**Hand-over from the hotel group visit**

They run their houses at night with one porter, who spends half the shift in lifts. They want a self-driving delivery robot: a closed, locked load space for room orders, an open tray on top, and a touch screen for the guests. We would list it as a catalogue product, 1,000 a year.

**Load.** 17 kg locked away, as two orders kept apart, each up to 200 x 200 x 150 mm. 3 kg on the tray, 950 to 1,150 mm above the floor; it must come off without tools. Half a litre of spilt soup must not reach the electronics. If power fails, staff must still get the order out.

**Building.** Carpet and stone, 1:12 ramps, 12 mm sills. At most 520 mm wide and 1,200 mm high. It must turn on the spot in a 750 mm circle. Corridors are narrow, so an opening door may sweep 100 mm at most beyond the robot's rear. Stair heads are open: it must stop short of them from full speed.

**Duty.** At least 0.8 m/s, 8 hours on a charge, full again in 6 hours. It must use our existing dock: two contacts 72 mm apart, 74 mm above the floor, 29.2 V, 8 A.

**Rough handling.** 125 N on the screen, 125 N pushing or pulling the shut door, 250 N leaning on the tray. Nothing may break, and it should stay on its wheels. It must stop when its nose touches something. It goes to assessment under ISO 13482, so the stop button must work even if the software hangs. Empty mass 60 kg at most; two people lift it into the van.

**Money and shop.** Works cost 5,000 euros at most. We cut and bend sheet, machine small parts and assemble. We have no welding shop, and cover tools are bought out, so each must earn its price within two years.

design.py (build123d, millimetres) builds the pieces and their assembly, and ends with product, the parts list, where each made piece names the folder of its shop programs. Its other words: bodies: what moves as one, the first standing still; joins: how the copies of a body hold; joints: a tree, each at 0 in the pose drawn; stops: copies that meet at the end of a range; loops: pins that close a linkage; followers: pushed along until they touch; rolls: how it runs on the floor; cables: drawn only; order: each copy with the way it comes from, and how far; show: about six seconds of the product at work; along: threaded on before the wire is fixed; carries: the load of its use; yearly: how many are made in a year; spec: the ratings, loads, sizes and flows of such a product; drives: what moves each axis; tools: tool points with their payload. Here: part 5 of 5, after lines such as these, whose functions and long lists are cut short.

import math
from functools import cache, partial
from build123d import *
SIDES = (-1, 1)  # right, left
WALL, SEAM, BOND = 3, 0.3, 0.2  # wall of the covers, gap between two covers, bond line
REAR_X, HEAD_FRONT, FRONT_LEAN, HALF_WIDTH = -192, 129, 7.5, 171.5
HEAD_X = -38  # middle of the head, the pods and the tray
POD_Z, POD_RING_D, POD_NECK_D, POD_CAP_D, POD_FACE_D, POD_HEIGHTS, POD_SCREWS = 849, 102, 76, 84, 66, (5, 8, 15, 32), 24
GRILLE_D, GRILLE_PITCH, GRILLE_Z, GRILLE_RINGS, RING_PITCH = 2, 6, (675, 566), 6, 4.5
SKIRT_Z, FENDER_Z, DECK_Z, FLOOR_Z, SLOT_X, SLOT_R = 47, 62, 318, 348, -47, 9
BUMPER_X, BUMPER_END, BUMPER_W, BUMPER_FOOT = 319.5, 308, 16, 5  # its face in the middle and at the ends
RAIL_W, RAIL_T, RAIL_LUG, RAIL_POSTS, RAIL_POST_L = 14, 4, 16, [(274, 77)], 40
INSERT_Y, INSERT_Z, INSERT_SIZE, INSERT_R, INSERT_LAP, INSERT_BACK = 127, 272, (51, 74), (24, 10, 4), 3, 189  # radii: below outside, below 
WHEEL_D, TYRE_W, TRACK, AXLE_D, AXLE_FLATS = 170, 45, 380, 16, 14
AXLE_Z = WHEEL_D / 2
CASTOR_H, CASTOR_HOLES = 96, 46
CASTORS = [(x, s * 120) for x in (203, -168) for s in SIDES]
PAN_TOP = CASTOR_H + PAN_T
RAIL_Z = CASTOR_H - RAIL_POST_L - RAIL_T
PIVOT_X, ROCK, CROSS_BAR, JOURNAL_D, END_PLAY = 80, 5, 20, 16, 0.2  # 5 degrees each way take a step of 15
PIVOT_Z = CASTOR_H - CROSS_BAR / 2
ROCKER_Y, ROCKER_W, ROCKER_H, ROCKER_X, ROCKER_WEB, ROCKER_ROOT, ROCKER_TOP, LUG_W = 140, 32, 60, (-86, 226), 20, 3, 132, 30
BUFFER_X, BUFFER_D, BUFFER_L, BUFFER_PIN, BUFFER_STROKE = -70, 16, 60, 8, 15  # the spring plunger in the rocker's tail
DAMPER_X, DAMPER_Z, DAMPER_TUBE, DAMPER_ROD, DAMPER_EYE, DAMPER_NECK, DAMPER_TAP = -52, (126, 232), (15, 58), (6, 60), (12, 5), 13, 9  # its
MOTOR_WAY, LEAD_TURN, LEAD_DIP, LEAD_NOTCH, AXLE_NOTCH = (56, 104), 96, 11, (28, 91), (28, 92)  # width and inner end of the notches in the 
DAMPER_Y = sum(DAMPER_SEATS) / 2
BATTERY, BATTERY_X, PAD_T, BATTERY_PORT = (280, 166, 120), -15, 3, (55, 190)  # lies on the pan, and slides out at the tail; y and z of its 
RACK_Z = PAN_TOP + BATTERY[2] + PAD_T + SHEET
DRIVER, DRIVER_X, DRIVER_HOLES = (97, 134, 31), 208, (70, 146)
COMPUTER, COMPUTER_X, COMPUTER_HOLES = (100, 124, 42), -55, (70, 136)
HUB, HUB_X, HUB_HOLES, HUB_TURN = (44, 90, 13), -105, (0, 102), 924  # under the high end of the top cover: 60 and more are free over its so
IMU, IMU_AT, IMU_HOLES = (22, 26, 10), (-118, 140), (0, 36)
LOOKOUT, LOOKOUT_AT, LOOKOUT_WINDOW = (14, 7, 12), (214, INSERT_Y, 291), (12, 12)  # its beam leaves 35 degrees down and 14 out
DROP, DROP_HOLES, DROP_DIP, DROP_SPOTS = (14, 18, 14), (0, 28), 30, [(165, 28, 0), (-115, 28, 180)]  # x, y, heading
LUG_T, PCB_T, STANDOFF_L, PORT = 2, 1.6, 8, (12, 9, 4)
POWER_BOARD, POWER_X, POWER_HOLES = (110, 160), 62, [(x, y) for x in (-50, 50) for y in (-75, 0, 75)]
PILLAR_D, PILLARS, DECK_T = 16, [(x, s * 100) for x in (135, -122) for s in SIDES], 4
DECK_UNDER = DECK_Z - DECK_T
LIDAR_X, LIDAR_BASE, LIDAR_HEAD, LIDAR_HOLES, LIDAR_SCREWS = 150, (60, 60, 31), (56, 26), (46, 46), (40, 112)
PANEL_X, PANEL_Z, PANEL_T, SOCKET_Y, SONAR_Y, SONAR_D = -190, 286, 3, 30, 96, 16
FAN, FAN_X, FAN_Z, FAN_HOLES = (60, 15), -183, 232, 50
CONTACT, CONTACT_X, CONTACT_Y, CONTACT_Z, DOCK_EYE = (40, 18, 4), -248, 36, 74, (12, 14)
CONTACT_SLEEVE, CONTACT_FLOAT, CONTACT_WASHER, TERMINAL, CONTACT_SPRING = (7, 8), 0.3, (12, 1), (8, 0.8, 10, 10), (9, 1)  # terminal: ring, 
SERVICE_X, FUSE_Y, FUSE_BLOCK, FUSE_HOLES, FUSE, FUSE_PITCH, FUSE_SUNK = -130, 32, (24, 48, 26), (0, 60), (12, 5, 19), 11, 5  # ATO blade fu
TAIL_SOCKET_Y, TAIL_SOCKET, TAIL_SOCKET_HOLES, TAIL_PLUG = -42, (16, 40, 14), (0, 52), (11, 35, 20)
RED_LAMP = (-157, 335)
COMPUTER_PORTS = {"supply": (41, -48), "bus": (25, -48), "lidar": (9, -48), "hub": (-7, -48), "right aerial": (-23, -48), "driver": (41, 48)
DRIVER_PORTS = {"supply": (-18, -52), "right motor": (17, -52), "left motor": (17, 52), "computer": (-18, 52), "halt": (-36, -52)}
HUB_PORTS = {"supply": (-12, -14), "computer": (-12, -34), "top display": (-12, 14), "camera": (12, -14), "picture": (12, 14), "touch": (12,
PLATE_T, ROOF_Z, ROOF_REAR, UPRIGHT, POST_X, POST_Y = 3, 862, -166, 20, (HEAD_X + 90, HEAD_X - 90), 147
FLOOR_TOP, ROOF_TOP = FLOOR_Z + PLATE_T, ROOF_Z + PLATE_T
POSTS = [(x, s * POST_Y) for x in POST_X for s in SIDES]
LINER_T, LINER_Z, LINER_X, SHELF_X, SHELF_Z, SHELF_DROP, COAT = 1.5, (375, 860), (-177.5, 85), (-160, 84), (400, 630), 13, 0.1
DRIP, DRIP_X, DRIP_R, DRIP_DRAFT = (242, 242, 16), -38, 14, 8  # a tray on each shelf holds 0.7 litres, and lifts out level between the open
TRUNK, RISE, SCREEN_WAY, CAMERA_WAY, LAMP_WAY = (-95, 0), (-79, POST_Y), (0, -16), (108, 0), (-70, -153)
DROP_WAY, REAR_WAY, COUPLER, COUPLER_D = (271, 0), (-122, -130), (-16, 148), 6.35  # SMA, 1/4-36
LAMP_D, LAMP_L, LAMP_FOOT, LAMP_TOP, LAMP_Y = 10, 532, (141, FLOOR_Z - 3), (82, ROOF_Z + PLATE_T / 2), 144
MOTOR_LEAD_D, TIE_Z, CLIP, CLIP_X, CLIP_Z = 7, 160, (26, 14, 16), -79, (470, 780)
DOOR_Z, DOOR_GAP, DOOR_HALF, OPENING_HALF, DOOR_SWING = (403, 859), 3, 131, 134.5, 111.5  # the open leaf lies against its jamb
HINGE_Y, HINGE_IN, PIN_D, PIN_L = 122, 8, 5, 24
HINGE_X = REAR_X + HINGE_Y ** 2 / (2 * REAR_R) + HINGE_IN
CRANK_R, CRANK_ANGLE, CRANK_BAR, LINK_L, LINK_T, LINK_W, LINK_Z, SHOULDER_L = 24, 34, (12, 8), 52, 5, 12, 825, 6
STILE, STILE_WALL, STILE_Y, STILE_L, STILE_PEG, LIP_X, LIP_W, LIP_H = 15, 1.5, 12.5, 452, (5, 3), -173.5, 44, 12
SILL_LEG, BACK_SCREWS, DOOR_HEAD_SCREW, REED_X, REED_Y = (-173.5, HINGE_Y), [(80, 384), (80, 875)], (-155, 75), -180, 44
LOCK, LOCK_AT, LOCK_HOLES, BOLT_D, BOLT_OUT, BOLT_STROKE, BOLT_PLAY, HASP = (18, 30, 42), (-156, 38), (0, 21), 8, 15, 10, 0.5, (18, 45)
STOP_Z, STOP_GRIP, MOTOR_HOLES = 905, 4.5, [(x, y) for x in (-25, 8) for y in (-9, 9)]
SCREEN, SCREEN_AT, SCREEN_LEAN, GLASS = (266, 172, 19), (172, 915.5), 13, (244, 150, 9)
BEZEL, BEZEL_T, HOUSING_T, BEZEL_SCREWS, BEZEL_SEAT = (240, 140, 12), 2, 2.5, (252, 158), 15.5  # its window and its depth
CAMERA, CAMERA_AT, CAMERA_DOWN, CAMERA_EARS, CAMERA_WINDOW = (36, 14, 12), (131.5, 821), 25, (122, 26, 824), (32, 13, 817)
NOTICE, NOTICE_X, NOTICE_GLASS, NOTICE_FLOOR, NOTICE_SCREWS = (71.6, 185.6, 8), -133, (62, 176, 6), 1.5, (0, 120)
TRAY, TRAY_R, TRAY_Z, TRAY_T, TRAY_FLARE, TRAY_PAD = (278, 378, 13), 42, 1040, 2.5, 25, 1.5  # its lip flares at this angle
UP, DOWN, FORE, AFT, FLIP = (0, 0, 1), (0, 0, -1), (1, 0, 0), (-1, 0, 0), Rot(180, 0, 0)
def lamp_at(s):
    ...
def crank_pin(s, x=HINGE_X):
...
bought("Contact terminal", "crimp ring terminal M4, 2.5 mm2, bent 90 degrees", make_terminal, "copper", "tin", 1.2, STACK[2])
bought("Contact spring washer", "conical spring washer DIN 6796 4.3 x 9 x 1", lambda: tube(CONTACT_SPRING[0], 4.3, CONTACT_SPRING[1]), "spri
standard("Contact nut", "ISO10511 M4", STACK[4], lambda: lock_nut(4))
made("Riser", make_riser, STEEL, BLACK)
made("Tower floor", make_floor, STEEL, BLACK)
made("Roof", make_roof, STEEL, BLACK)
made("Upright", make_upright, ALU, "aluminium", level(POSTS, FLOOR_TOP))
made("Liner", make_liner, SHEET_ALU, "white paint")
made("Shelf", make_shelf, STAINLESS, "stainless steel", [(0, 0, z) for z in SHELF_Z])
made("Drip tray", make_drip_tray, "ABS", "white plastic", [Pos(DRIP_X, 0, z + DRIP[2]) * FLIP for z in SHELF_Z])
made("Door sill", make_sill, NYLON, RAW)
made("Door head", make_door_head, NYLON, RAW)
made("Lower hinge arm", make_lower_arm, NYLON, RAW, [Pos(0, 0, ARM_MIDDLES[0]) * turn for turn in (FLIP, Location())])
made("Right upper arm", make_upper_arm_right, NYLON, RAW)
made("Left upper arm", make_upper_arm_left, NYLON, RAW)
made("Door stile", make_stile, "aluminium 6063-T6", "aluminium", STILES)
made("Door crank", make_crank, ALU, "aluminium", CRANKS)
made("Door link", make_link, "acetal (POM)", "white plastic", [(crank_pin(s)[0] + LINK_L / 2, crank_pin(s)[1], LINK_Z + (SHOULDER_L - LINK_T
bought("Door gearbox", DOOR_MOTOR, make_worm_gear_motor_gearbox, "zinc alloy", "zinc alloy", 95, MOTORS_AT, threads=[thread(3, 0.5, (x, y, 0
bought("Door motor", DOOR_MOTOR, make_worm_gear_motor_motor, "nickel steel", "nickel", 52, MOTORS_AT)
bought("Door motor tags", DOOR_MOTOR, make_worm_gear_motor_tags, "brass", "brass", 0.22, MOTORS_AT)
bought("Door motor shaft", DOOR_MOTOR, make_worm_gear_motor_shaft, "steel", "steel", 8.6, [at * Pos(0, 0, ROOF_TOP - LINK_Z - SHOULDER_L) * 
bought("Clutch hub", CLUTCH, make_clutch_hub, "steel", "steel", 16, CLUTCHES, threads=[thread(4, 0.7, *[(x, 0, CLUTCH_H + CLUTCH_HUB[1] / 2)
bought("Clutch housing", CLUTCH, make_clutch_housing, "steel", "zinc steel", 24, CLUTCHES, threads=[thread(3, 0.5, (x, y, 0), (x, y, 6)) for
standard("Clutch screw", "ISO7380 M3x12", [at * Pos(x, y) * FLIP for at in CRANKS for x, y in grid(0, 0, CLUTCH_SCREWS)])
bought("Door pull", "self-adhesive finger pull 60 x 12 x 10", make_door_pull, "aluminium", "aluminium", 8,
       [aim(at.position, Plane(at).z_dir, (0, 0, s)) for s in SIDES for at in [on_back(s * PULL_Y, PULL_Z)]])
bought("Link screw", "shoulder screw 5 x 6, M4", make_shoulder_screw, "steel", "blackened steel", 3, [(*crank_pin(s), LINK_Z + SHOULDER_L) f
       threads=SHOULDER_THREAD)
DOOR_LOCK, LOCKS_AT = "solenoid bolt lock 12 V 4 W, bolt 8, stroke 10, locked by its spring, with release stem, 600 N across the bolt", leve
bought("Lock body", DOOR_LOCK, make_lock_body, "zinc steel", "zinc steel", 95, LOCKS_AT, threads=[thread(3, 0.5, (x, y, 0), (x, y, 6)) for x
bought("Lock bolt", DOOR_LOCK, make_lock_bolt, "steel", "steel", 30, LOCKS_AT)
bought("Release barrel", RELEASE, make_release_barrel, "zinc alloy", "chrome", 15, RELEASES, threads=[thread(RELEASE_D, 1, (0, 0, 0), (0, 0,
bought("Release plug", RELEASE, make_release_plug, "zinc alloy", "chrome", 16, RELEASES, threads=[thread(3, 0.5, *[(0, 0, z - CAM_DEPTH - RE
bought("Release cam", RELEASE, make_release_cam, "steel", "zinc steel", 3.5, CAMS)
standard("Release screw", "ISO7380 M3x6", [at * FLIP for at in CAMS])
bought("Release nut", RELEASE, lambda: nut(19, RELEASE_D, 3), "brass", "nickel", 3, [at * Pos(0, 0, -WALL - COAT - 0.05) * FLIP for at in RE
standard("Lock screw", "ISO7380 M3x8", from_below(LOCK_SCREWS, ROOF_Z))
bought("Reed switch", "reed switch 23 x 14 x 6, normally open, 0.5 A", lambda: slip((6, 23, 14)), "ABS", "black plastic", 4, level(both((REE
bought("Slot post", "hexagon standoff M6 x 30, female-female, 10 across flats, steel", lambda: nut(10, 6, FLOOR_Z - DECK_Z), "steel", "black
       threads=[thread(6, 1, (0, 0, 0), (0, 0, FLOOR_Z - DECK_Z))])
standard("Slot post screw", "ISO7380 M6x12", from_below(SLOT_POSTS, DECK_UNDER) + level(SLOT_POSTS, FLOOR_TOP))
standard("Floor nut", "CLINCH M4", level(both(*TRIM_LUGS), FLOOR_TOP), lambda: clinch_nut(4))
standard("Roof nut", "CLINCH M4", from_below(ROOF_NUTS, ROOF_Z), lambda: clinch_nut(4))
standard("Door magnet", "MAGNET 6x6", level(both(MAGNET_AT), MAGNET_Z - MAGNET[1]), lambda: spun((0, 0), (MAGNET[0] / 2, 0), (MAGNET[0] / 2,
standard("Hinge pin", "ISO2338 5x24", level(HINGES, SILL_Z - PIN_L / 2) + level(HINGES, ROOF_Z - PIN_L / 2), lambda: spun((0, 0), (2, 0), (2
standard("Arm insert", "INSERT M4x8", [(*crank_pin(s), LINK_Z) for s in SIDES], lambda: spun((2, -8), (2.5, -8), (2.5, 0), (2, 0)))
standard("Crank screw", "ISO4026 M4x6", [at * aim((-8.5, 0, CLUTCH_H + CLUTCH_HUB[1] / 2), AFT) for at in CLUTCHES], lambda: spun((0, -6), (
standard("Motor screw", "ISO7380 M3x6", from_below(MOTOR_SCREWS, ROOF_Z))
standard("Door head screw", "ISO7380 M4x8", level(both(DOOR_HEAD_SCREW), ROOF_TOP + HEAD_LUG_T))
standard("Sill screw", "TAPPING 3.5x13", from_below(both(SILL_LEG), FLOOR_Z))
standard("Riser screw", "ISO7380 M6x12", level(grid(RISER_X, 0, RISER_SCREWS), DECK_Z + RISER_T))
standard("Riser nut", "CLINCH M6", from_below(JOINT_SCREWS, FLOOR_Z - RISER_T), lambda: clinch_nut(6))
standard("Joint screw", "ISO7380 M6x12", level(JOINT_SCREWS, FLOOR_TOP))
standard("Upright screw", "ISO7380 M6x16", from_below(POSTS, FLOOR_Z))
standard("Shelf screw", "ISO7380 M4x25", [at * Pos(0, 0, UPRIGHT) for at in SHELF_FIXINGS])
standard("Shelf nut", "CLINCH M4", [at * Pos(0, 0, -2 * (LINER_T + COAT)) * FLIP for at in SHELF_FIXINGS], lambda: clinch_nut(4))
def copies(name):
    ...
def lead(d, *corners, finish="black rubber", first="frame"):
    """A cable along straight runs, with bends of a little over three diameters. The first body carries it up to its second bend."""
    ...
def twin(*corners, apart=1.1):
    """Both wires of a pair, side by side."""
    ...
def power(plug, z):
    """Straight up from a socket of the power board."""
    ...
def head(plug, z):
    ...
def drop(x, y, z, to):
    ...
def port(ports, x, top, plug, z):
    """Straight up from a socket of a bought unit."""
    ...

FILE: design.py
def rise(s, dx, z):
    """From the deck through the tower floor, under the liner and up its side."""
    return (TRUNK[0] + dx, s * 5, 293), (TRUNK[0] + dx, s * 5, 364), (RISE[0] + dx, s * RISE[1], 364), (RISE[0] + dx, s * RISE[1], z)


def from_socket(y):
    """Forward from the tail's socket, under the deck."""
    return (SERVICE_X + TAIL_SOCKET[0] / 2, TAIL_SOCKET_Y + y, SERVICE_Z), (-40, TAIL_SOCKET_Y + y, SERVICE_Z)


def from_fuse(k):
    return (SERVICE_X + FUSE_BLOCK[0] / 2, FUSE_Y + (k - 1.5) * FUSE_PITCH, SERVICE_Z), (-70, FUSE_Y + (k - 1.5) * FUSE_PITCH, SERVICE_Z)


def from_plug(y, z):
    """Down from the tail's plug."""
    return drop(SERVICE_X, TAIL_SOCKET_Y + y, DECK_UNDER - TAIL_SOCKET[2] + PORT[2] - TAIL_PLUG[2], z)


def on(place, *points):
    return [tuple((place * Pos(p)).position) for p in points]

computer, driver = partial(port, COMPUTER_PORTS, COMPUTER_X, RACK_Z + COMPUTER[2]), partial(port, DRIVER_PORTS, DRIVER_X, PAN_TOP + DRIVER[2])
hub, HAND, BATTERY_BACK = partial(port, HUB_PORTS, HUB_X, ROOF_TOP + HUB[2]), {-1: "right", 1: "left"}, BATTERY_X - BATTERY[0] / 2 + PORT[2]
XT60_POLES, SERVICE_Z = [(-3.6, "black rubber"), (3.6, "red rubber")], DECK_UNDER - 8  # 4 mm2 each
# Rails. 25.6 V, 30 A: battery, through the main fuse of the block behind the tail to the power board. Its gauge reports charge, current and temperature on the RS485 bus.
# Drive rail, 25.6 V, 2 x 15 A peak: through two relays in series to the motor driver, which runs both hub motors and reads their Hall sensors and encoders. Each relay's coil hangs
# on its own contact of the stop button. The first charges the rail through 22 ohm, then the second closes; the board's controller reads the volts behind each, and so finds a welded one.
# It also reads the bumper strip and the six drop sensors, and opens the driver's stop input within 20 ms. With the relays open, a diode across each returns the braking current to the battery.
# it in 0.35 m on the level. For pushing, the staff's key switch feeds them from behind the power switch, and the relays then stay open. Both feeds pass the one transistor
# that the stop button's second contact holds on, so that the stop button and the power switch each bring the brakes back.
# 25.6 V, 5 A: from the board by a short lead through its own fuse and the power switch, for the computer, both regulators and the key switch.
# 12 V, 5 A: regulator on the power board, 3.3 A at most for the fan, the blue lamps and, by the trunk, the head board with screen, USB hub and light rods. The stop button's first contact
# also feeds the door motors and the locks. Each door motor is limited to 0.2 A, and turns back if it draws that before its reed switch reports the shut leaf.
# 5 V, 2 A: regulator on the power board, for the ultrasonic and drop sensors, the dock receiver and the red lamp. Lidar and inertial sensor run from the computer's USB.
# One shielded USB-C lead goes up to the hub, which gives the screen HDMI and USB, and the top display and the camera USB.
# 29.2 V: 8 A from the dock contacts, which put back a day's 28 Ah in about 4.5 hours with the robot switched on, or 4 A from the charge socket. Each has its own fuse, diode and bleeder,
# so that bare contacts are dead, and the controller reads both: it knows when it is docked, and does not drive while plugged in.
# Each dock lead, of 2.5 mm2, forks onto two poles of the tail's plug. The other twelve poles serve charge socket (2), power switch (2), key switch (2), fan (2) and rear bus (4).
CABLES = [
    lead(4, *(Vector(p) - (3.6, 0, 0) for p in power("battery", 268)), (55, 86, 268), (-172, 78, 268), (-172, BATTERY_PORT[0], BATTERY_PORT[1] + 3.6), (BATTERY_BACK, BATTERY_PORT[0], BATTERY_PORT[1] + 3.6)),
    lead(4, *from_fuse(3), *(Vector(p) + (3.6, 0, 0) for p in power("battery", SERVICE_Z)[::-1]), finish="red rubber"),
    lead(4, *drop(SERVICE_X, FUSE_Y + 1.5 * FUSE_PITCH, DECK_UNDER - FUSE_BLOCK[2], 245), *drop(-180, BATTERY_PORT[0], 245, BATTERY_PORT[1] - 3.6), (BATTERY_BACK, BATTERY_PORT[0], BATTERY_PORT[1] - 3.6),
         finish="red rubber"),
    lead(2.5, *power("gauge", 250), (0, -76, 250), (-172, -76, 250), (-172, -BATTERY_PORT[0], BATTERY_PORT[1]), (BATTERY_BACK, -BATTERY_PORT[0], BATTERY_PORT[1]), finish="blue rubber"),
    *[lead(4, *(Vector(p) + (dx, 0, 0) for p in power("drive", 256 - dx)), *(Vector(p) - (dx, 0, 0) for p in driver("supply", 256 - dx)[::-1]), finish=colour) for dx, colour in XT60_POLES],
    *[lead(MOTOR_LEAD_D, (0, s * (TRACK / 2 - AXLE_END + 2), AXLE_Z), (0, s * LEAD_TURN, AXLE_Z), *drop(MOTOR_WAY[0], s * MOTOR_WAY[1], AXLE_Z - LEAD_DIP, TIE_Z - 26), *drop(x, y + s * TIE_REACH, TIE_Z - 26, TIE_Z + 26),
           (185, y + s * TIE_REACH, TIE_Z + 26), *driver(f"{HAND[s]} motor", TIE_Z + 26)[::-1], first=f"{HAND[s]} rocker") for s, (x, y) in zip(SIDES, PILLARS)],
    *[lead(2.5, *power(f"{HAND[s]} brake", 268), (150, s * 40, 268), *(Vector(p) + (0, -3 * s, 0) for p in driver(f"{HAND[s]} motor", 200)[::-1]), finish="yellow rubber") for s in SIDES],
    lead(2.5, *power("halt", 246), (125, -82, 246), *driver("halt", 200)[::-1], finish="yellow rubber"),
    lead(4, *power("computer", 286), *computer("supply", 286)[::-1], finish="red rubber"),
    lead(3, *power("bus", 294), *computer("bus", 294)[::-1], finish="blue rubber"),
    lead(7, *power("trunk", 293), *rise(1, -3, 908), *head("trunk", 908)[::-1]),
    lead(5, *computer("hub", 293), *rise(-1, -4, HUB_TURN + 4), *hub("computer", HUB_TURN + 4)[::-1], finish="blue rubber"),
    lead(4, *computer("sound", 284), (TRUNK[0] + 4, -5, 284), *rise(-1, 4, 904)[1:], *head("sound", 904)[::-1], finish="grey rubber"),
    lead(3, *computer("lidar", 300), (60, -22, 300), (LIDAR_X - LIDAR_BASE[0] / 2 - 15, 0, 300), (LIDAR_X - LIDAR_BASE[0] / 2, 0, 300)),
    lead(3, *computer("driver", 279), (100, 48, 279), *driver("computer", 276)[::-1], finish="blue rubber"),
    lead(3, *computer("inertial sensor", 281), *drop(-98, 102, 281, 200), *drop(*IMU_AT, 160, PAN_TOP + IMU[2])),
    # From the tail's socket to the board, the plus leads by way of their fuses
    *[lead(2.5, (SERVICE_X + dx, TAIL_SOCKET_Y + TAIL_SOCKET[1] / 2, SERVICE_Z), (SERVICE_X + dx, FUSE_Y - FUSE_BLOCK[1] / 2, SERVICE_Z), finish="red rubber") for dx in (-5, 0, 5)],
    *[lead(3, *start, *(Vector(p) + (dx, 0, 0) for p in power(plug, SERVICE_Z)[::-1]), finish=colour) for start, plug, dx, colour in (
        (from_fuse(0), "switches", 3, "red rubber"), (from_fuse(1), "dock", 2.5, "red rubber"), (from_fuse(2), "charge", 2, "red rubber"), (from_socket(12), "dock", -2.5, "black rubber"),
        (from_socket(8), "charge", -2, "black rubber"), (from_socket(16), "switches", -1, "black rubber"), (from_socket(-10), "rear bus", 0, "black rubber"))],
    *twin(*from_socket(-16), *power("fan", SERVICE_Z)[::-1]),
    # From its plug to what the tail carries
    *twin(*from_plug(6, 242), (-150, 0, FAN_Z), (FAN_X + FAN[1] - 1, 0, FAN_Z)),
    *[lead(3, *from_plug(11 + 4 * k, 262), *drop(-148, k * SOCKET_Y, 262, PANEL_Z), (PANEL_X + 28, k * SOCKET_Y, PANEL_Z)) for k in (0, 1)],
    lead(4, *from_plug(1, 256), *drop(-158, -SOCKET_Y, 256, PANEL_Z), (PANEL_X + 16, -SOCKET_Y, PANEL_Z)),
    *[lead(3, *from_plug(2 * s - 10, 238), (-165, 2.5 * s - 72, 238), (-190, 2.5 * s - 78, 205), (-196, 2.5 * s - 78, 160), *drop(-218, s * CONTACT_Y, 120, CONTACT_Z + TERMINAL[2]),
           *on(at, (0, TERMINAL[2], TERMINAL[3])), finish=colour) for s, at, colour in zip(SIDES, STACK[2], ("black rubber", "red rubber"))],
    *[lead(2.5, *from_plug(-4, 250), *drop(-150, s * SONAR_Y, 250, PANEL_Z), (-168, s * SONAR_Y, PANEL_Z)) for s in SIDES],
    lead(2.5, *from_plug(-16, 246), (-160, -66, 246), (-192, -68, 190), *drop(-219, 0, 120, CONTACT_Z), (CONTACT_X - 1 + DOCK_EYE[1], 0, CONTACT_Z)),
    *[lead(2.5, *power("front bus", 275), (128, s * 76, 275), (175, s * 80, CHEEK_SONAR[2]), (190, s * INSERT_Y, CHEEK_SONAR[2]), (CHEEK_SONAR[0] - 14, s * INSERT_Y, CHEEK_SONAR[2])) for s in SIDES],
    *[lead(2.5, *on(at, (-DROP[0] / 2, 0, 9), (-DROP[0] / 2 - 12, 0, 9), (-DROP[0] / 2 - 12, s * 24, 9)), *drop(DROP_WAY[0] - 1, s * 2.5, CASTOR_H - 9, 150), (215, s * 4 - 12, 262), *power("front drop", 262)[::-1])
      for s, at in zip(SIDES, DROPS)],
    *[lead(2.5, *on(lookout_at(s), (0, 0, -LOOKOUT[2]), (0, 0, -LOOKOUT[2] - 7)), (180, s * 112, 288), (150, s * 78, 284), *power("front drop", 284)[::-1]) for s in SIDES],
    *[lead(2.5, *on(at, (-DROP[0] / 2, 0, 9), (-DROP[0] / 2 - 21 - 2 * s, 0, 9)), *drop(REAR_WAY[0] + 2 * s, REAR_WAY[1], CASTOR_H - 9, 200), (-70, -100 + 2 * s, 245), (10, -100 + 2 * s, 245),
           *power("rear drop", 245)[::-1]) for s, at in zip(SIDES, DROPS[2:])],
    lead(2.5, *power("bumper", 281), (110, -20, 272), (215, -4, 268), *drop(DROP_WAY[0] + 3, 0, 152, RAIL_Z + RAIL_T + 2), (BUMPER_X - BUMPER_W, 0, RAIL_Z + RAIL_T + 2)),
    *[wire for s in SIDES for wire in twin(*power(f"{HAND[s]} lamp", 263 + 2 * s), (135, s * 76, 263), (235, s * 85, 175), (255, s * 116, 150), (BLUE_LAMP[0] - 3, s * (BLUE_LAMP[1] + 1.8), BLUE_LAMP[2]))],
    *[wire for s, at in zip(SIDES, GLINTS) for wire in twin(*power(f"{HAND[s]} lamp", 258 + 2 * s), (35, s * 92, 258), (-40, s * 100, 240), (-100, s * 135, 208), *on(at, (0, 0, -18), (0, 0, 0)), apart=0.6)],
    *twin(*power("red lamp", 298), (LAMP_WAY[0], -120, 298), (*LAMP_WAY, 298), (*LAMP_WAY, RED_LAMP[1]), (SLOT_X - WALL - 13, *RED_LAMP), (SLOT_X - WALL - 4.8, *RED_LAMP)),
    *[lead(2, *on(STOP_AT, *[(s * EMERGENCY_STOP_BLOCK_W / 2, end * reach, 8 - EMERGENCY_STOP_DEEP) for reach in (13, 36)]), *drop(-134, s * 5, STOP_Z - end * 36, STOP_Z - end * 3),
           *(Vector(p) + (1.5 * end, 1.5 * s, 0) for p in head("stop", STOP_Z - end * 3)[::-1]), finish="yellow rubber") for s in SIDES for end in SIDES],
    lead(3, *head("hub", 900), (-60, -20, HUB_TURN + 4), *hub("supply", HUB_TURN + 4)[::-1], finish="red rubber"),
    lead(3, *hub("top display", HUB_TURN), *on(NOTICE_AT, (0, 0, -34), (0, 0, NOTICE_FLOOR))),
    lead(3, *hub("camera", HUB_TURN), (*CAMERA_WAY, 884), (*CAMERA_WAY, 830), *on(CAMERA_PLACE, (0, 0, -CAMERA[2]))),
    *[lead(d, *start, (80, y, 885), (100, y, 870), (145, y, 870), *on(GLASS_AT, *[(SCREEN_WAY[0] + side, SCREEN_WAY[1], -z) for z in (SCREEN[2] + 14, BEZEL_T + GLASS[2])]), finish=colour)
      for d, start, y, side, colour in ((3.2, hub("picture", HUB_TURN), 17, -4, "black rubber"), (3, hub("touch", HUB_TURN), 21.5, 0, "blue rubber"), (2.5, head("screen", 891), 26, 4, "red rubber"))],
    *[cable for s in SIDES for cable in (
        *twin(*head(f"{HAND[s]} reed", 897), (-74, s * 72, 897), (REED_X, s * 72, 892), *drop(REED_X, s * REED_Y, 892, ROOF_Z + 15)),
        *twin(*head(f"{HAND[s]} lock", 890), (-72, s * 64, 890), (LOCK_AT[0], s * 64, 890), (LOCK_AT[0], s * (LOCK_AT[1] + LOCK[1] / 2 - 1), 890)),
        *[lead(1.5, *head(f"{HAND[s]} door", 890 + tag / 4), (-31 + tag, s * (HINGE_Y + tag), ROOF_TOP + 12.5), (HINGE_X + LINK_L + 70.5, s * (HINGE_Y + tag), ROOF_TOP + 12.5), finish=colour)
          for tag, colour in ((-8, "black rubber"), (8, "red rubber"))],
        *twin(*head(f"{HAND[s]} light", 885), (LAMP_TOP[0] - 2.5, s * LAMP_Y, 885), *on(lamp_at(s), (0, 0, LAMP_L - 1))),
        *twin(*head(f"{HAND[s]} speaker", 900), *drop(RISE[0] + 4, s * (RISE[1] - 5), 900, GRILLE_Z[0] - 20), (HEAD_X - 8, s * 145, GRILLE_Z[0] - 20), *on(SPEAKERS_AT[s > 0], (0, -18.5, -SPEAKER_TRAY - 1.3)), apart=0.55),
        lead(1.5, *computer(f"{HAND[s]} aerial", 288), *drop(TRUNK[0] + 8, s * 9, 288, 358), *drop(RISE[0] + 10, s * RISE[1], 358, 825), *drop(COUPLER[0], s * COUPLER[1], 825, ROOF_Z - 8)),
        lead(1.5, *drop(COUPLER[0], s * COUPLER[1], ROOF_Z + 14, 886), *drop(RISE[0] + 4, s * (RISE[1] + 5), 886, POD_Z), (HEAD_X, s * (RISE[1] + 5), POD_Z),
             *on(on_sides(POD_Z)[s > 0], (0, 0, POD_HEIGHTS[3] - WALL - 5))))],
]

# ======== Bodies, joins and order of assembly
def named(name, *numbers):
    """The copies of a piece: all, or those with these numbers."""
    return [f"{name}-{k}" for k in numbers or range(1, len(PLACES[name]) + 1)]


def of_side(s, *names):
    """The copies on one side, of pieces whose copies are listed right side first."""
    return [copy for name in names for copy in named(name)[(s > 0) * len(PLACES[name]) // 2:][:len(PLACES[name]) // 2]]


def handed(s, name):
    return f"{HAND[s].capitalize()} {name}-1"


def put(names, way=UP, travel=60):
    return {"put": [names] if isinstance(names, str) else names, "from": list(way), "travel": travel}


def fit(names, travel=30, way=1):
    """Steps that bring each copy in along its own z."""
    steps = {}
    for copy in named(names) if isinstance(names, str) else names:
        name, _, number = copy.rpartition("-")
        steps.setdefault(tuple(round(way * v, 4) for v in Plane(PLACES[name][int(number) - 1]).z_dir), []).append(copy)
    return [put(group, axis, travel) for axis, group in steps.items()]


def group(name, first, *steps):
    return {"group": name, "steps": [{"put": [first] if isinstance(first, str) else first}, *steps]}


def hung(name, way):
    """A tower shell comes in level, and drops with its pins into the floor."""
    return {"put": [f"@{name}"], "path": [[0, 0, 21], [120 * v for v in way]]}


def tabs(numbers, way):
    return [step for k in numbers for step in (group(f"tab {k}", f"Cover tab-{k}", *fit([f"Tab nut-{k}"], 12)), put(f"@tab {k}", way))]


def castor(k):
    """A castor goes up on its studs, and its nuts come in from both sides, over the hood."""
    nuts = named("Castor nut")[4 * k - 4:4 * k]
    return [put([f"Castor {part}-{k}" for part in ("plate", "hood", "right wheel", "left wheel")], DOWN), *[{"put": nuts[n::2], "path": [[0, 0, -9.2], [0, 40 * s, 0]]} for n, s in enumerate(SIDES)]]


def keeper(k, way):
    return [group(f"keeper {k}", f"Battery keeper-{k}", *fit([f"Keeper pad-{k}"])), put(f"@keeper {k}", way, 100), *fit(named("Keeper screw")[2 * k - 2:2 * k])]


def pairs(first, second, how):
    return [[a, second if isinstance(second, str) else second[k * len(second) // len(first)], how] for k, a in enumerate(first)]


BODIES = {"frame": [], "lidar rotor": ["Lidar rotor-1"], "stop button": ["Stop button head-1"]}
JOINTS = [{"name": "lidar", "type": "hinge", "on": "frame", "moves": "lidar rotor", "at": [LIDAR_X, 0, DECK_Z], "axis": UP},
          {"name": "stop button", "type": "slide", "on": "frame", "moves": "stop button", "at": [REAR_X, 0, STOP_Z], "axis": FORE, "range": [0, 5]}]
DRIVES = [{"joint": "lidar", "by": ["Lidar base-1", "Lidar rotor-1"], "rated": 0.01, "peak": 0.02, "speed": 3600}]
RACK_POSTS, PAD_STUDS, PAN_STUDS = len(POWER_HOLES), named("Castor stud")[:8], named("Castor stud")[8:]
JOINS = [*pairs(named("Tab nut"), named("Cover tab"), "press"), *pairs(named("Deck nut"), "Deck-1", "press"), *pairs(named("Riser nut"), "Riser-1", "press"),
         *pairs(named("Rack nut") + named("Standoff")[:RACK_POSTS], "Rack-1", "press"), *pairs(named("Standoff")[RACK_POSTS:], "Roof-1", "press"), *pairs(named("Bracket nut"), "Lidar bracket-1", "press"),
         *pairs(PAN_STUDS + named("Bridge stud") + named("Pan nut"), "Pan-1", "press"), *pairs(named("Bridge nut"), named("Fender bridge"), "press"), *pairs(named("Cover nut"), "Deck-1", "press"),
         *pairs(named("Floor nut"), "Tower floor-1", "press"), *pairs(named("Roof nut"), "Roof-1", "press"),
         *pairs(named("Cable tie"), named("Pillar", 1, 2), "tie"), *pairs(named("Cable clip"), "Liner-1", "glue"),
         *pairs(named("Rocker bush"), named("Rocker"), "press"), *pairs(PAD_STUDS, named("Castor pad"), "press"), *pairs(named("Stop ring"), named("Check screw"), "press"),
         *pairs(named("Hinge pin"), ["Door sill-1", "Door head-1"], "glue"), *pairs(named("Reed switch"), "Door head-1", "glue"), *pairs(named("Light rod"), named("Rod grommet"), "press"),
         *pairs(named("Ultrasonic sensor", 3, 4) + ["Dock receiver-1"], "Tail-1", "glue"), *pairs(named("Shelf nut"), named("Shelf"), "press"), *pairs(named("Drip tray"), named("Shelf"), "rests"),
         *pairs(["Collar-1", "Chin-1", "Front rail-1"], "Front-1", "glue"), ["Collar-1", "Chin-1", "glue"],
         ["Battery pad-1", "Battery-1", "glue"], *pairs(named("Keeper pad"), named("Battery keeper"), "glue"), ["Lidar seal-1", "Lidar base-1", "glue"],
         ["Bumper strip-1", "Bumper rail-1", "clamp"], *pairs(named("Fuse"), "Fuse block-1", "clamp"), ["Red lamp-1", "Waist trim-1", "glue"]]
LOOPS, STOPS, FOLLOWERS, CASTOR_WHEELS = [], [], [], []
BASE_GROUPS, SHELL_GROUPS, WHEEL_STEPS, DOOR_STEPS = [], [], [], []
for k, s in enumerate(SIDES, 1):
    hand, out, inward = HAND[s], (0, s, 0), (0, -s, 0)
    motor, rings = of_side(s, "Wheel stator", "Wheel rotor", "Tyre"), of_side(s, "Stop ring")
    rocker = of_side(s, "Rocker", "Rocker bush", "Axle cap", "Clamp screw", "Castor pad", "Pad screw", "Check screw", "Check washer", "Plunger body") + PAD_STUDS[4 * k - 4:4 * k] + [f"Damper screw-{k}"]
    BODIES |= {f"{hand} rocker": [*rocker, *rings, motor[0], f"Castor plate-{k}", *named("Castor nut")[4 * k - 4:4 * k]], f"{hand} wheel": motor[1:] + of_side(s, "Wheel screw"), f"{hand} bolt": [f"Lock bolt-{k}"],
               f"{hand} leaf": [*of_side(s, "Door leaf", "Door stile", "Lower hinge arm", "Arm insert", "Door magnet", "Door pull"), handed(s, "upper arm"), f"Link screw-{k}"],
               f"{hand} crank": [*of_side(s, "Door crank", "Door motor shaft", "Crank screw", "Clutch hub", "Clutch housing", "Clutch screw"), f"Link screw-{k + 2}"], f"{hand} link": [f"Door link-{k}"],
               f"{hand} plunger": [f"Plunger pin-{k}"], f"{hand} damper": [f"Damper tube-{k}"], f"{hand} damper rod": [f"Damper rod-{k}"], f"{hand} release": of_side(s, "Release plug", "Release cam", "Release screw")}
    eyes, key = [[DAMPER_X, s * DAMPER_Y, z] for z in DAMPER_Z], Plane(RELEASES[k - 1])
    JOINTS += [
        {"name": f"{hand} suspension", "type": "hinge", "on": "frame", "moves": f"{hand} rocker", "at": [PIVOT_X, s * ROCKER_Y, PIVOT_Z], "axis": [0, 1, 0], "range": [-ROCK, ROCK]},
        {"name": f"{hand} plunger", "type": "slide", "on": f"{hand} rocker", "moves": f"{hand} plunger", "at": BUFFERS[k - 1], "axis": UP, "range": [0, BUFFER_STROKE]},
        {"name": f"{hand} damper eye", "type": "hinge", "on": "frame", "moves": f"{hand} damper", "at": eyes[1], "axis": [0, 1, 0]},
        {"name": f"{hand} damper", "type": "slide", "on": f"{hand} damper", "moves": f"{hand} damper rod", "at": eyes[0], "axis": UP},
        {"name": f"{hand} wheel", "type": "hinge", "on": f"{hand} rocker", "moves": f"{hand} wheel", "at": [0, s * TRACK / 2, AXLE_Z], "axis": [0, 1, 0]},
        {"name": f"{hand} bolt", "type": "slide", "on": "frame", "moves": f"{hand} bolt", "at": LOCKS_AT[k - 1], "axis": UP, "range": [0, BOLT_STROKE]},
        {"name": f"{hand} release", "type": "hinge", "on": "frame", "moves": f"{hand} release", "at": list(key.origin), "axis": list(key.z_dir * s), "range": [0, 90],
         "after": {f"{hand} bolt": BOLT_STROKE}},  # the bolt rises with the cam, and rests on it at the end
        {"name": f"{hand} door", "type": "hinge", "on": "frame", "moves": f"{hand} crank", "at": [HINGE_X + LINK_L, s * HINGE_Y, LINK_Z], "axis": [0, 0, -s], "range": [0, DOOR_SWING],
         "after": {f"{hand} bolt": BOLT_STROKE}},
        {"name": f"{hand} link", "type": "hinge", "on": f"{hand} crank", "moves": f"{hand} link", "at": [*crank_pin(s, HINGE_X + LINK_L), LINK_Z], "axis": UP},
        {"name": f"{hand} leaf", "type": "hinge", "on": "frame", "moves": f"{hand} leaf", "at": [HINGE_X, s * HINGE_Y, DOOR_MID], "axis": [0, 0, -s]}]
    LOOPS += [{"between": [f"{hand} link", f"{hand} leaf"], "at": [*crank_pin(s), LINK_Z], "axis": UP}, {"between": [f"{hand} damper rod", f"{hand} rocker"], "at": eyes[0], "axis": [0, 1, 0]}]
    FOLLOWERS.append({"joint": f"{hand} plunger", "between": [f"Plunger pin-{k}", "Pan-1"], "toward": -1})
    DRIVES += [{"joint": f"{hand} wheel", "by": motor[:2], "rated": 5, "peak": 12, "speed": 600, "brake": True},
               {"joint": f"{hand} bolt", "by": of_side(s, "Lock body", "Lock bolt"), "rated": 2, "peak": 5, "speed": 100},
               {"joint": f"{hand} door", "by": of_side(s, "Door gearbox", "Door motor shaft"), "rated": 0.6, "peak": 0.6, "speed": 48}]  # at the current limit: 5 N at the leaf's edge
    STOPS += [{"joint": f"{hand} suspension", "at": at, "between": [ring, "Pan-1"]} for at, ring in zip((-ROCK, ROCK), rings)]
    STOPS += [{"joint": f"{hand} door", "at": 0, "between": [f"Door stile-{k}", "Door sill-1"]}, {"joint": f"{hand} door", "at": DOOR_SWING, "between": [f"Door leaf-{k}", "Back-1"]}]
    JOINS += [*pairs([handed(s, "light strip"), handed(s, "strip tape"), handed(s, "foot rail"), handed(s, "head rail"), f"Speaker ring-{k}"], handed(s, "side"), "glue"),
              *pairs([handed(s, "light strip"), handed(s, "strip backing")], handed(s, "strip tape"), "glue"),
              *pairs([f"Lower hinge arm-{k}", handed(s, "upper arm"), f"Door stile-{k}", f"Door pull-{k}"], f"Door leaf-{k}", "glue"), [f"Door magnet-{k}", handed(s, "upper arm"), "glue"],
              [f"Arm insert-{k}", handed(s, "upper arm"), "press"],  # knurled, and melted in
              [f"Speaker gasket-{k}", f"Speaker ring-{k}", "glue"], [f"Aerial-{k}", f"Pod cap-{k}", "glue"], [f"Skirt-{k}", handed(s, "fender"), "glue"], [f"Wheel lamp-{k}", handed(s, "fender"), "glue"],
              [handed(s, "insert"), handed(s, "base side"), "glue"], *pairs([f"Ultrasonic sensor-{k}", f"Far drop sensor-{k}"], handed(s, "insert"), "glue"), [handed(s, "lens"), "Nose-1", "glue"], [f"Blue lamp-{k}", handed(s, "lens"), "glue"]]
    WHEEL_STEPS += [group(f"{hand} rocker", f"Rocker-{k}", *fit(of_side(s, "Rocker bush")), put(of_side(s, "Damper tube", "Damper rod"), inward), *fit([f"Damper screw-{k}"])),
                    put(f"@{hand} rocker", out, 100), *fit([f"Pivot washer-{k}"]), *fit([f"Pivot screw-{k}"]), put(rings[0], out), put(of_side(s, "Plunger body", "Plunger pin")),
                    group(f"{hand} check", f"Check screw-{k}", put(f"Check washer-{k}"), put(rings[1])), put(f"@{hand} check", DOWN),
                    group(f"{hand} castor", f"Castor pad-{k}", put(PAD_STUDS[4 * k - 4:4 * k]), *castor(k)), put(f"@{hand} castor", DOWN), *fit(of_side(s, "Pad screw"), 40),
                    put(motor, out, 100), *fit(of_side(s, "Wheel screw")), put(f"Axle cap-{k}", DOWN), *fit(of_side(s, "Clamp screw"), 40)]
    BASE_GROUPS += [group(f"{hand} fender", handed(s, "fender"), put(f"Skirt-{k}", DOWN), put(f"Wheel lamp-{k}", out)), put(f"@{hand} fender", out, 160), put(f"Wheel cover-{k}", out),
                    group(f"{hand} base side", handed(s, "base side"), put(handed(s, "insert"), (-1, -s, -1), 40), put([f"Ultrasonic sensor-{k}", f"Far drop sensor-{k}"], AFT, 25)), put(f"@{hand} base side", out, 150)]
    pegs = [round(s * v, 4) for v in Plane(STILES[k - 1]).y_dir]
    DOOR_STEPS += [group(f"{hand} arm", handed(s, "upper arm"), put([f"Arm insert-{k}", f"Door magnet-{k}"])),
                   group(f"{hand} leaf", f"Door stile-{k}", put(f"@{hand} arm", pegs), put(f"Lower hinge arm-{k}", pegs), put(f"Door leaf-{k}", AFT), put(f"Door pull-{k}", AFT)),
                   {"put": [f"@{hand} leaf"], "path": [[0, 0, 15], [-120, 0, 0]]}]
    SHELL_GROUPS += [group(f"{hand} pod", f"Pod cap-{k}", *fit([f"Aerial-{k}"], way=-1)),
                     group(f"{hand} side", handed(s, "side"), put(handed(s, "light strip"), out), put(handed(s, "strip tape"), inward), put(handed(s, "strip backing"), inward),
                           put([handed(s, "foot rail"), handed(s, "head rail"), f"Speaker ring-{k}"], inward), *fit(of_side(s, "Speaker basket", "Speaker cone", "Speaker gasket", "Speaker terminals"), way=-1),
                           *fit([f"Pod ring-{k}"]), *fit([f"Pod neck-{k}"]), put(f"@{hand} pod", fit([f"Pod ring-{k}"])[0]["from"]), *fit(of_side(s, "Pod screw"))), hung(f"{hand} side", out)]
for k, (x, y) in enumerate(CASTORS, 1):
    BODIES[f"castor {k}"] = [f"Castor hood-{k}"]
    JOINTS.append({"name": f"swivel {k}", "type": "hinge", "on": f"{HAND[SIDES[k - 1]]} rocker" if x > 0 else "frame", "moves": f"castor {k}", "at": [x, y, CASTOR_H], "axis": UP})
    for hand in HAND.values():
        wheel = f"castor {k} {hand} wheel"
        BODIES[wheel] = [f"Castor {hand} wheel-{k}"]
        JOINTS.append({"name": wheel, "type": "hinge", "on": f"castor {k}", "moves": wheel, "at": [x - TWIN_WHEEL_CASTOR_OFF, y, TWIN_WHEEL_CASTOR_D / 2], "axis": [0, 1, 0]})
        CASTOR_WHEELS.append([wheel, *BODIES[wheel]])

ORDER = [
    {"put": ["Pan-1"]}, put(PAN_STUDS), put(named("Bridge stud"), DOWN), *fit("Pan nut"), put(named("Pan grommet")), put(named("Pillar")), *fit("Pan screw"), *castor(3), *castor(4),
    group("rack", "Rack-1", *fit("Rack nut"), put(named("Standoff")[:RACK_POSTS], DOWN)), put("@rack", UP, 220), *fit("Rack screw"),
    put("Cross axle-1", DOWN), *fit("Cross axle screw"), *WHEEL_STEPS, put(named("Bumper post"), DOWN), *fit(named("Bumper screw")[:2]),
    *[step for k, s in enumerate(SIDES, 1) for step in (group(f"bridge {k}", f"Fender bridge-{k}", *fit(of_side(s, "Bridge nut"))), put(f"@bridge {k}", UP, 160))],
    *fit("Bridge lock nut"), *fit(named("Damper screw", 3, 4)),
    *tabs((1, 2, 3, 4, 5, 6, 9, 10), UP), *fit("Tab screw"), *keeper(1, UP),
    put(["Motor driver-1", "Computer-1", "Inertial sensor-1", "Power board-1"], UP, 220), put(named("Drop sensor"), DOWN),
    *fit("Unit screw"), *fit("Sensor screw"), *fit(named("Board screw")[:RACK_POSTS]), {"put": named("Cable tie"), "in_place": "tied"},
    group("lidar", "Lidar bracket-1", *fit("Bracket nut"), put(["Lidar base-1", "Lidar rotor-1"]), *fit("Lidar screw"), put("Lidar seal-1")),
    group("deck", "Deck-1", *fit("Deck nut"), *fit("Cover nut"), put(["Deck grommet-1", "Lead grommet-1"]), put("@lidar", DOWN), *fit("Bracket screw"),
          put(["Fuse block-1", "Tail socket-1"], DOWN), *fit("Service screw"),
          *tabs((7, 8), DOWN), *fit("Tail tab screw"), put(named("Slot post")), *fit(named("Slot post screw", 1, 2))), put("@deck"), *fit("Deck screw"),
    group("nose", "Nose-1", *[step for k, s in enumerate(SIDES, 1) for step in (put(handed(s, "lens"), (0, s, 0)), put(f"Blue lamp-{k}", AFT))]), put("@nose", FORE, 120),
    *BASE_GROUPS, *fit("Cover screw"), *fit("Shell screw"),
    group("bumper", "Bumper rail-1", put("Bumper strip-1", FORE, 140)), put("@bumper", DOWN), *fit(named("Bumper screw")[2:]),
    group("riser", "Riser-1", *fit("Riser nut")), put("@riser"), *fit("Riser screw"),
    # The upper shelf sets the width: liner and uprights are screwed to it first, and only then to the floor. The lower one closes the floor once the tower is bolted down.
    *[group(f"shelf {k}", f"Shelf-{k}", *fit(named("Shelf nut")[4 * k - 4:4 * k])) for k in (1, 2)],
    group("locker", "Liner-1", *fit("Cable clip"), put("@shelf 2", AFT, 300),
          *[put(named("Upright")[n::2], (0, s, 0)) for n, s in enumerate(SIDES)], *fit(named("Shelf screw")[4:], 40)),
    group("waist trim", "Waist trim-1", put("Red lamp-1", AFT, 15)),
    group("tower frame", "Tower floor-1", *fit("Floor nut"), put(["Floor grommet-1", *named("Rod grommet")]), put("Door sill-1"), *fit("Sill screw"), put(named("Hinge pin", 1, 2)), put("@locker"),
          *fit("Upright screw"), put("@waist trim", DOWN), *fit("Trim screw")),
    put("@tower frame"), {"put": named("Joint screw"), "path": [[0, 0, 120], [-180, 0, 0]]}, *fit(named("Slot post screw", 3, 4)),
    {"put": ["@shelf 1"], "path": [[0, 0, 26], [-300, 0, 0]]}, *fit(named("Shelf screw")[:4], 40),
    {"put": named("Drip tray"), "path": [[0, 0, 26], [-280, 0, 0]]}, *DOOR_STEPS,
    group("roof", "Roof-1", put(named("Standoff")[RACK_POSTS:], DOWN), *fit("Roof nut"), put(named("Roof grommet") + ["Camera grommet-1"]),
          *[put(of_side(s, "Door gearbox", "Door motor", "Door motor tags", "Door motor shaft")) for s in SIDES], *fit("Motor screw"),
          *[put(of_side(s, "Clutch hub", "Clutch housing"), DOWN) for s in SIDES], *fit("Crank screw"), put(named("Door crank"), DOWN), *fit("Clutch screw"),
          put(named("Door link"), DOWN), *fit(named("Link screw", 3, 4)), put(["Head board-1", "USB hub-1"]), *fit(named("Board screw")[RACK_POSTS:]), *fit("Hub screw"),
          *[put(of_side(s, "Lock body", "Lock bolt")) for s in SIDES], *fit("Lock screw"), put(named("Aerial coupler"), DOWN), put(named("Coupler nut"))),
    put("@roof"), put(named("Front stud") + named("Rear stud")), *fit(named("Link screw", 1, 2), 60), *fit("Light rod", 540),
    group("door head", "Door head-1", put(named("Hinge pin", 3, 4), DOWN), put(named("Reed switch"))), put("@door head"), *fit("Door head screw"),
    *SHELL_GROUPS, group("front", "Front-1", put("Collar-1", FORE), put(["Chin-1", "Front rail-1"], AFT), put("Depth camera-1", AFT), *fit("Camera screw")), hung("front", FORE), *fit("Lug screw"),
    group("back", "Back-1", put(["Stop button body-1", "Stop button head-1"], AFT), put("Stop button seal-1", FORE), put("Stop button nut-1", FORE), put("Stop button contacts-1", FORE),
          *fit(named("Release barrel") + named("Release plug"), 50), *fit("Release nut"), *fit("Release cam", way=-1), *fit("Release screw")), put("@back", AFT, 90), *fit("Back screw"),
    group("screen", "Screen housing-1", *fit("Touch screen"), put("Screen arm-1", fit("Screen housing", way=-1)[0]["from"]), *fit("Display screw"), *fit("Screen grommet"),
          *fit("Screen bezel"), *fit("Bezel screw")), put("@screen", UP, 150), *fit("Arm screw"),
    group("top", "Top cover-1", put("Top pane-1"), put(named("Socket")), *fit("Foot screw"), *fit("Top display frame"), *fit("Top display"), *fit("Top display screw")),
    put("@top", UP, 150), *fit("Socket screw", 70),
    group("tray", "Tray-1", put(named("Front post") + named("Rear post"), DOWN), *fit("Tray screw")), put("@tray"),
    *[put([f"Ring screw-{k}", f"Pull ring-{k}"], (0, math.copysign(1, y), 0)) for k, (x, y) in enumerate(POSTS, 1)],
    # The battery goes in last, as it is changed: from behind, with the robot standing.
    group("battery", "Battery-1", put("Battery pad-1")), put("@battery", AFT, 380), *keeper(2, AFT),
    put(named("Fuse"), AFT, 70), put("Tail plug-1", DOWN, 20),
    group("tail", "Tail-1", put(named("Dock contact"), AFT), *fit("Contact screw"), *[step for part in ("sleeve", "washer", "terminal", "spring washer", "nut") for step in fit(f"Contact {part}")],
          put(["Charge socket-1", "Brake release switch-1", "Power switch-1"], AFT), put(["Socket nut-1", "Key switch nut-1", "Switch nut-1"], FORE),
          put(["Fan-1", "Dock receiver-1", *named("Ultrasonic sensor", 3, 4)], FORE), *fit("Fan screw")), put("@tail", AFT, 120), *fit("Tail screw"),
]

if __name__ == "__main__":
    assembly = Compound(children=[
        *copies("Right side"),  # Right side
        *copies("Left side"),  # Left side
        *copies("Front"),  # Front
        *copies("Back"),  # Back
        *copies("Door leaf"),  # Door leaf
        *copies("Right light strip"),  # Right light strip
        *copies("Left light strip"),  # Left light strip
        *copies("Right strip backing"),  # Right strip backing
        *copies("Left strip backing"),  # Left strip backing
        *copies("Right strip tape"),  # Right strip tape
        *copies("Left strip tape"),  # Left strip tape
        *copies("Top cover"),  # Top cover
        *copies("Top pane"),  # Top pane
        *copies("Collar"),  # Collar
        *copies("Chin"),  # Chin
        *copies("Pod ring"),  # Pod ring
        *copies("Pod neck"),  # Pod neck
        *copies("Pod cap"),  # Pod cap
        *copies("Waist trim"),  # Waist trim
        *copies("Right base side"),  # Right base side
        *copies("Left base side"),  # Left base side
        *copies("Right insert"),  # Right insert
        *copies("Left insert"),  # Left insert
        *copies("Nose"),  # Nose
        *copies("Tail"),  # Tail
        *copies("Right fender"),  # Right fender
        *copies("Left fender"),  # Left fender
        *copies("Wheel cover"),  # Wheel cover
        *copies("Skirt"),  # Skirt
        *copies("Right lens"),  # Right lens
        *copies("Left lens"),  # Left lens
        *copies("Right foot rail"),  # Right foot rail
        *copies("Left foot rail"),  # Left foot rail
        *copies("Front rail"),  # Front rail
        *copies("Right head rail"),  # Right head rail
        *copies("Left head rail"),  # Left head rail
        *copies("Speaker ring"),  # Speaker ring
        *copies("Cover screw"),  # Cover screw
        *copies("Shell screw"),  # Shell screw
        *copies("Tail screw"),  # Tail screw
        *copies("Trim screw"),  # Trim screw
        *copies("Lug screw"),  # Lug screw
        *copies("Camera screw"),  # Camera screw
        *copies("Back screw"),  # Back screw
        *copies("Pod screw"),  # Pod screw
        *copies("Screen housing"),  # Screen housing
        *copies("Screen bezel"),  # Screen bezel
        *copies("Screen arm"),  # Screen arm
        *copies("Top display frame"),  # Top display frame
        *copies("Tray"),  # Tray
        *copies("Front post"),  # Front post
        *copies("Rear post"),  # Rear post
        *copies("Socket"),  # Socket
        *copies("Front stud"),  # Front stud
        *copies("Rear stud"),  # Rear stud
        *copies("Touch screen"),  # Touch screen
        *copies("Top display"),  # Top display
        *copies("Ring screw"),  # Ring screw
        *copies("Pull ring"),  # Pull ring
        *copies("Display screw"),  # Display screw
        *copies("Arm screw"),  # Arm screw
        *copies("Bezel screw"),  # Bezel screw
        *copies("Top display screw"),  # Top display screw
        *copies("Foot screw"),  # Foot screw
        *copies("Socket screw"),  # Socket screw
        *copies("Tray screw"),  # Tray screw
        *copies("Pan"),  # Pan
        *copies("Rack"),  # Rack
        *copies("Battery keeper"),  # Battery keeper
        *copies("Cross axle"),  # Cross axle
        *copies("Rocker"),  # Rocker
        *copies("Axle cap"),  # Axle cap
        *copies("Castor pad"),  # Castor pad
        *copies("Fender bridge"),  # Fender bridge
        *copies("Cover tab"),  # Cover tab
        *copies("Pillar"),  # Pillar
        *copies("Deck"),  # Deck
        *copies("Lidar bracket"),  # Lidar bracket
        *copies("Bumper rail"),  # Bumper rail
        *copies("Bumper post"),  # Bumper post
        *copies("Bumper screw"),  # Bumper screw
        *copies("Wheel stator"),  # Wheel stator
        *copies("Wheel rotor"),  # Wheel rotor
        *copies("Wheel screw"),  # Wheel screw
        *copies("Tyre"),  # Tyre
        *copies("Castor plate"),  # Castor plate
        *copies("Castor hood"),  # Castor hood
        *copies("Castor right wheel"),  # Castor right wheel
        *copies("Castor left wheel"),  # Castor left wheel
        *copies("Rocker bush"),  # Rocker bush
        *copies("Pivot washer"),  # Pivot washer
        *copies("Pivot screw"),  # Pivot screw
        *copies("Check screw"),  # Check screw
        *copies("Check washer"),  # Check washer
        *copies("Stop ring"),  # Stop ring
        *copies("Plunger body"),  # Plunger body
        *copies("Plunger pin"),  # Plunger pin
        *copies("Damper tube"),  # Damper tube
        *copies("Damper rod"),  # Damper rod
        *copies("Damper screw"),  # Damper screw
        *copies("Castor stud"),  # Castor stud
        *copies("Castor nut"),  # Castor nut
        *copies("Pad screw"),  # Pad screw
        *copies("Rack screw"),  # Rack screw
        *copies("Cross axle screw"),  # Cross axle screw
        *copies("Pan screw"),  # Pan screw
        *copies("Clamp screw"),  # Clamp screw
        *copies("Bridge stud"),  # Bridge stud
        *copies("Bridge lock nut"),  # Bridge lock nut
        *copies("Keeper screw"),  # Keeper screw
        *copies("Pan nut"),  # Pan nut
        *copies("Bridge nut"),  # Bridge nut
        *copies("Tab screw"),  # Tab screw
        *copies("Tail tab screw"),  # Tail tab screw
        *copies("Cover nut"),  # Cover nut
        *copies("Tab nut"),  # Tab nut
        *copies("Deck screw"),  # Deck screw
        *copies("Deck nut"),  # Deck nut
        *copies("Power board"),  # Power board
        *copies("Head board"),  # Head board
        *copies("Dock contact"),  # Dock contact
        *copies("Battery"),  # Battery
        *copies("Battery pad"),  # Battery pad
        *copies("Keeper pad"),  # Keeper pad
        *copies("Motor driver"),  # Motor driver
        *copies("Computer"),  # Computer
        *copies("USB hub"),  # USB hub
        *copies("Inertial sensor"),  # Inertial sensor
        *copies("Drop sensor"),  # Drop sensor
        *copies("Far drop sensor"),  # Far drop sensor
        *copies("Dock receiver"),  # Dock receiver
        *copies("Bumper strip"),  # Bumper strip
        *copies("Fuse block"),  # Fuse block
        *copies("Fuse"),  # Fuse
        *copies("Tail socket"),  # Tail socket
        *copies("Tail plug"),  # Tail plug
        *copies("Service screw"),  # Service screw
        *copies("Lidar base"),  # Lidar base
        *copies("Lidar rotor"),  # Lidar rotor
        *copies("Lidar seal"),  # Lidar seal
        *copies("Ultrasonic sensor"),  # Ultrasonic sensor
        *copies("Depth camera"),  # Depth camera
        *copies("Fan"),  # Fan
        *copies("Charge socket"),  # Charge socket
        *copies("Socket nut"),  # Socket nut
        *copies("Brake release switch"),  # Brake release switch
        *copies("Power switch"),  # Power switch
        *copies("Key switch nut"),  # Key switch nut
        *copies("Switch nut"),  # Switch nut
        *copies("Stop button body"),  # Stop button body
        *copies("Stop button head"),  # Stop button head
        *copies("Stop button nut"),  # Stop button nut
        *copies("Stop button seal"),  # Stop button seal
        *copies("Stop button contacts"),  # Stop button contacts
        *copies("Speaker basket"),  # Speaker basket
        *copies("Speaker cone"),  # Speaker cone
        *copies("Speaker gasket"),  # Speaker gasket
        *copies("Speaker terminals"),  # Speaker terminals
        *copies("Aerial"),  # Aerial
        *copies("Aerial coupler"),  # Aerial coupler
        *copies("Coupler nut"),  # Coupler nut
        *copies("Light rod"),  # Light rod
        *copies("Blue lamp"),  # Blue lamp
        *copies("Wheel lamp"),  # Wheel lamp
        *copies("Red lamp"),  # Red lamp
        *copies("Pan grommet"),  # Pan grommet
        *copies("Deck grommet"),  # Deck grommet
        *copies("Floor grommet"),  # Floor grommet
        *copies("Roof grommet"),  # Roof grommet
        *copies("Lead grommet"),  # Lead grommet
        *copies("Camera grommet"),  # Camera grommet
        *copies("Rod grommet"),  # Rod grommet
        *copies("Screen grommet"),  # Screen grommet
        *copies("Cable tie"),  # Cable tie
        *copies("Cable clip"),  # Cable clip
        *copies("Unit screw"),  # Unit screw
        *copies("Hub screw"),  # Hub screw
        *copies("Sensor screw"),  # Sensor screw
        *copies("Rack nut"),  # Rack nut
        *copies("Standoff"),  # Standoff
        *copies("Board screw"),  # Board screw
        *copies("Lidar screw"),  # Lidar screw
        *copies("Bracket nut"),  # Bracket nut
        *copies("Bracket screw"),  # Bracket screw
        *copies("Fan screw"),  # Fan screw
        *copies("Contact screw"),  # Contact screw
        *copies("Contact sleeve"),  # Contact sleeve
        *copies("Contact washer"),  # Contact washer
        *copies("Contact terminal"),  # Contact terminal
        *copies("Contact spring washer"),  # Contact spring washer
        *copies("Contact nut"),  # Contact nut
        *copies("Riser"),  # Riser
        *copies("Tower floor"),  # Tower floor
        *copies("Roof"),  # Roof
        *copies("Upright"),  # Upright
        *copies("Liner"),  # Liner
        *copies("Shelf"),  # Shelf
        *copies("Drip tray"),  # Drip tray
        *copies("Door sill"),  # Door sill
        *copies("Door head"),  # Door head
        *copies("Lower hinge arm"),  # Lower hinge arm
        *copies("Right upper arm"),  # Right upper arm
        *copies("Left upper arm"),  # Left upper arm
        *copies("Door stile"),  # Door stile
        *copies("Door crank"),  # Door crank
        *copies("Door link"),  # Door link
        *copies("Door gearbox"),  # Door gearbox
        *copies("Door motor"),  # Door motor
        *copies("Door motor tags"),  # Door motor tags
        *copies("Door motor shaft"),  # Door motor shaft
        *copies("Clutch hub"),  # Clutch hub
        *copies("Clutch housing"),  # Clutch housing
        *copies("Clutch screw"),  # Clutch screw
        *copies("Door pull"),  # Door pull
        *copies("Link screw"),  # Link screw
        *copies("Lock body"),  # Lock body
        *copies("Lock bolt"),  # Lock bolt
        *copies("Release barrel"),  # Release barrel
        *copies("Release plug"),  # Release plug
        *copies("Release cam"),  # Release cam
        *copies("Release screw"),  # Release screw
        *copies("Release nut"),  # Release nut
        *copies("Lock screw"),  # Lock screw
        *copies("Reed switch"),  # Reed switch
        *copies("Slot post"),  # Slot post
        *copies("Slot post screw"),  # Slot post screw
        *copies("Floor nut"),  # Floor nut
        *copies("Roof nut"),  # Roof nut
        *copies("Door magnet"),  # Door magnet
        *copies("Hinge pin"),  # Hinge pin
        *copies("Arm insert"),  # Arm insert
        *copies("Crank screw"),  # Crank screw
        *copies("Motor screw"),  # Motor screw
        *copies("Door head screw"),  # Door head screw
        *copies("Sill screw"),  # Sill screw
        *copies("Riser screw"),  # Riser screw
        *copies("Riser nut"),  # Riser nut
        *copies("Joint screw"),  # Joint screw
        *copies("Upright screw"),  # Upright screw
        *copies("Shelf screw"),  # Shelf screw
        *copies("Shelf nut"),  # Shelf nut
    ])

product = {
    "name": "Hotel delivery robot",
    "yearly": 1000,
    "pieces": PIECES,
    "bodies": BODIES,
    "joins": JOINS,
    "joints": JOINTS,
    "loops": LOOPS,
    "stops": STOPS,
    "followers": FOLLOWERS,
    "drives": DRIVES,
    "rolls": {"along": FORE, "wheels": [[f"{HAND[s]} wheel", f"Tyre-{k}"] for k, s in enumerate(SIDES, 1)] + CASTOR_WHEELS},
    "tools": [{"on": "Tray-1", "at": [HEAD_X, 0, TRAY_Z + TRAY_SEAT], "payload_kg": 3}, {"on": "Shelf-1", "at": [DRIP_X, 0, SHELF_Z[0]], "payload_kg": 17}],
    "carries": [{"on": ["Tray-1"], "newtons": 30}, {"on": named("Drip tray"), "newtons": 170}],
    "cables": CABLES,
    "order": ORDER,
    "show": [{"move": {"roll": 700, "lidar": 1440}, "light": True, "seconds": 2.5},
             {"move": {"right bolt": BOLT_STROKE, "left bolt": BOLT_STROKE, "lidar": 1530}, "seconds": 0.2},
             {"move": {"right door": DOOR_SWING, "left door": DOOR_SWING, "lidar": 2250}, "seconds": 2.4},
             {"move": {"right door": 0, "left door": 0, "lidar": 2970}, "seconds": 2.4},
             {"move": {"right bolt": 0, "left bolt": 0, "lidar": 3060}, "seconds": 0.2}],
    "spec": {"grams": 50000, "size": [None, 470, 1050], "volts": 25.6, "watts": 90, "run_hours": 8,
             "work": [{"drive": f"{hand} door", "by": "motor", "out": f"{hand} leaf", "travel": DOOR_SWING, "newtons": 100, "rated": 600} for hand in HAND.values()],
             "loads": [{"on": "Screen housing-1", "newtons": 125, "way": AFT}, {"on": "Tray-1", "newtons": 250, "way": DOWN}, {"on": "Door stile-1", "newtons": 125, "way": FORE},
                       {"on": "Left upper arm-1", "newtons": 125, "way": AFT, "at": [REAR_X + WALL, STILE_Y + STILE, ARM_MIDDLES[1]]}]},
}
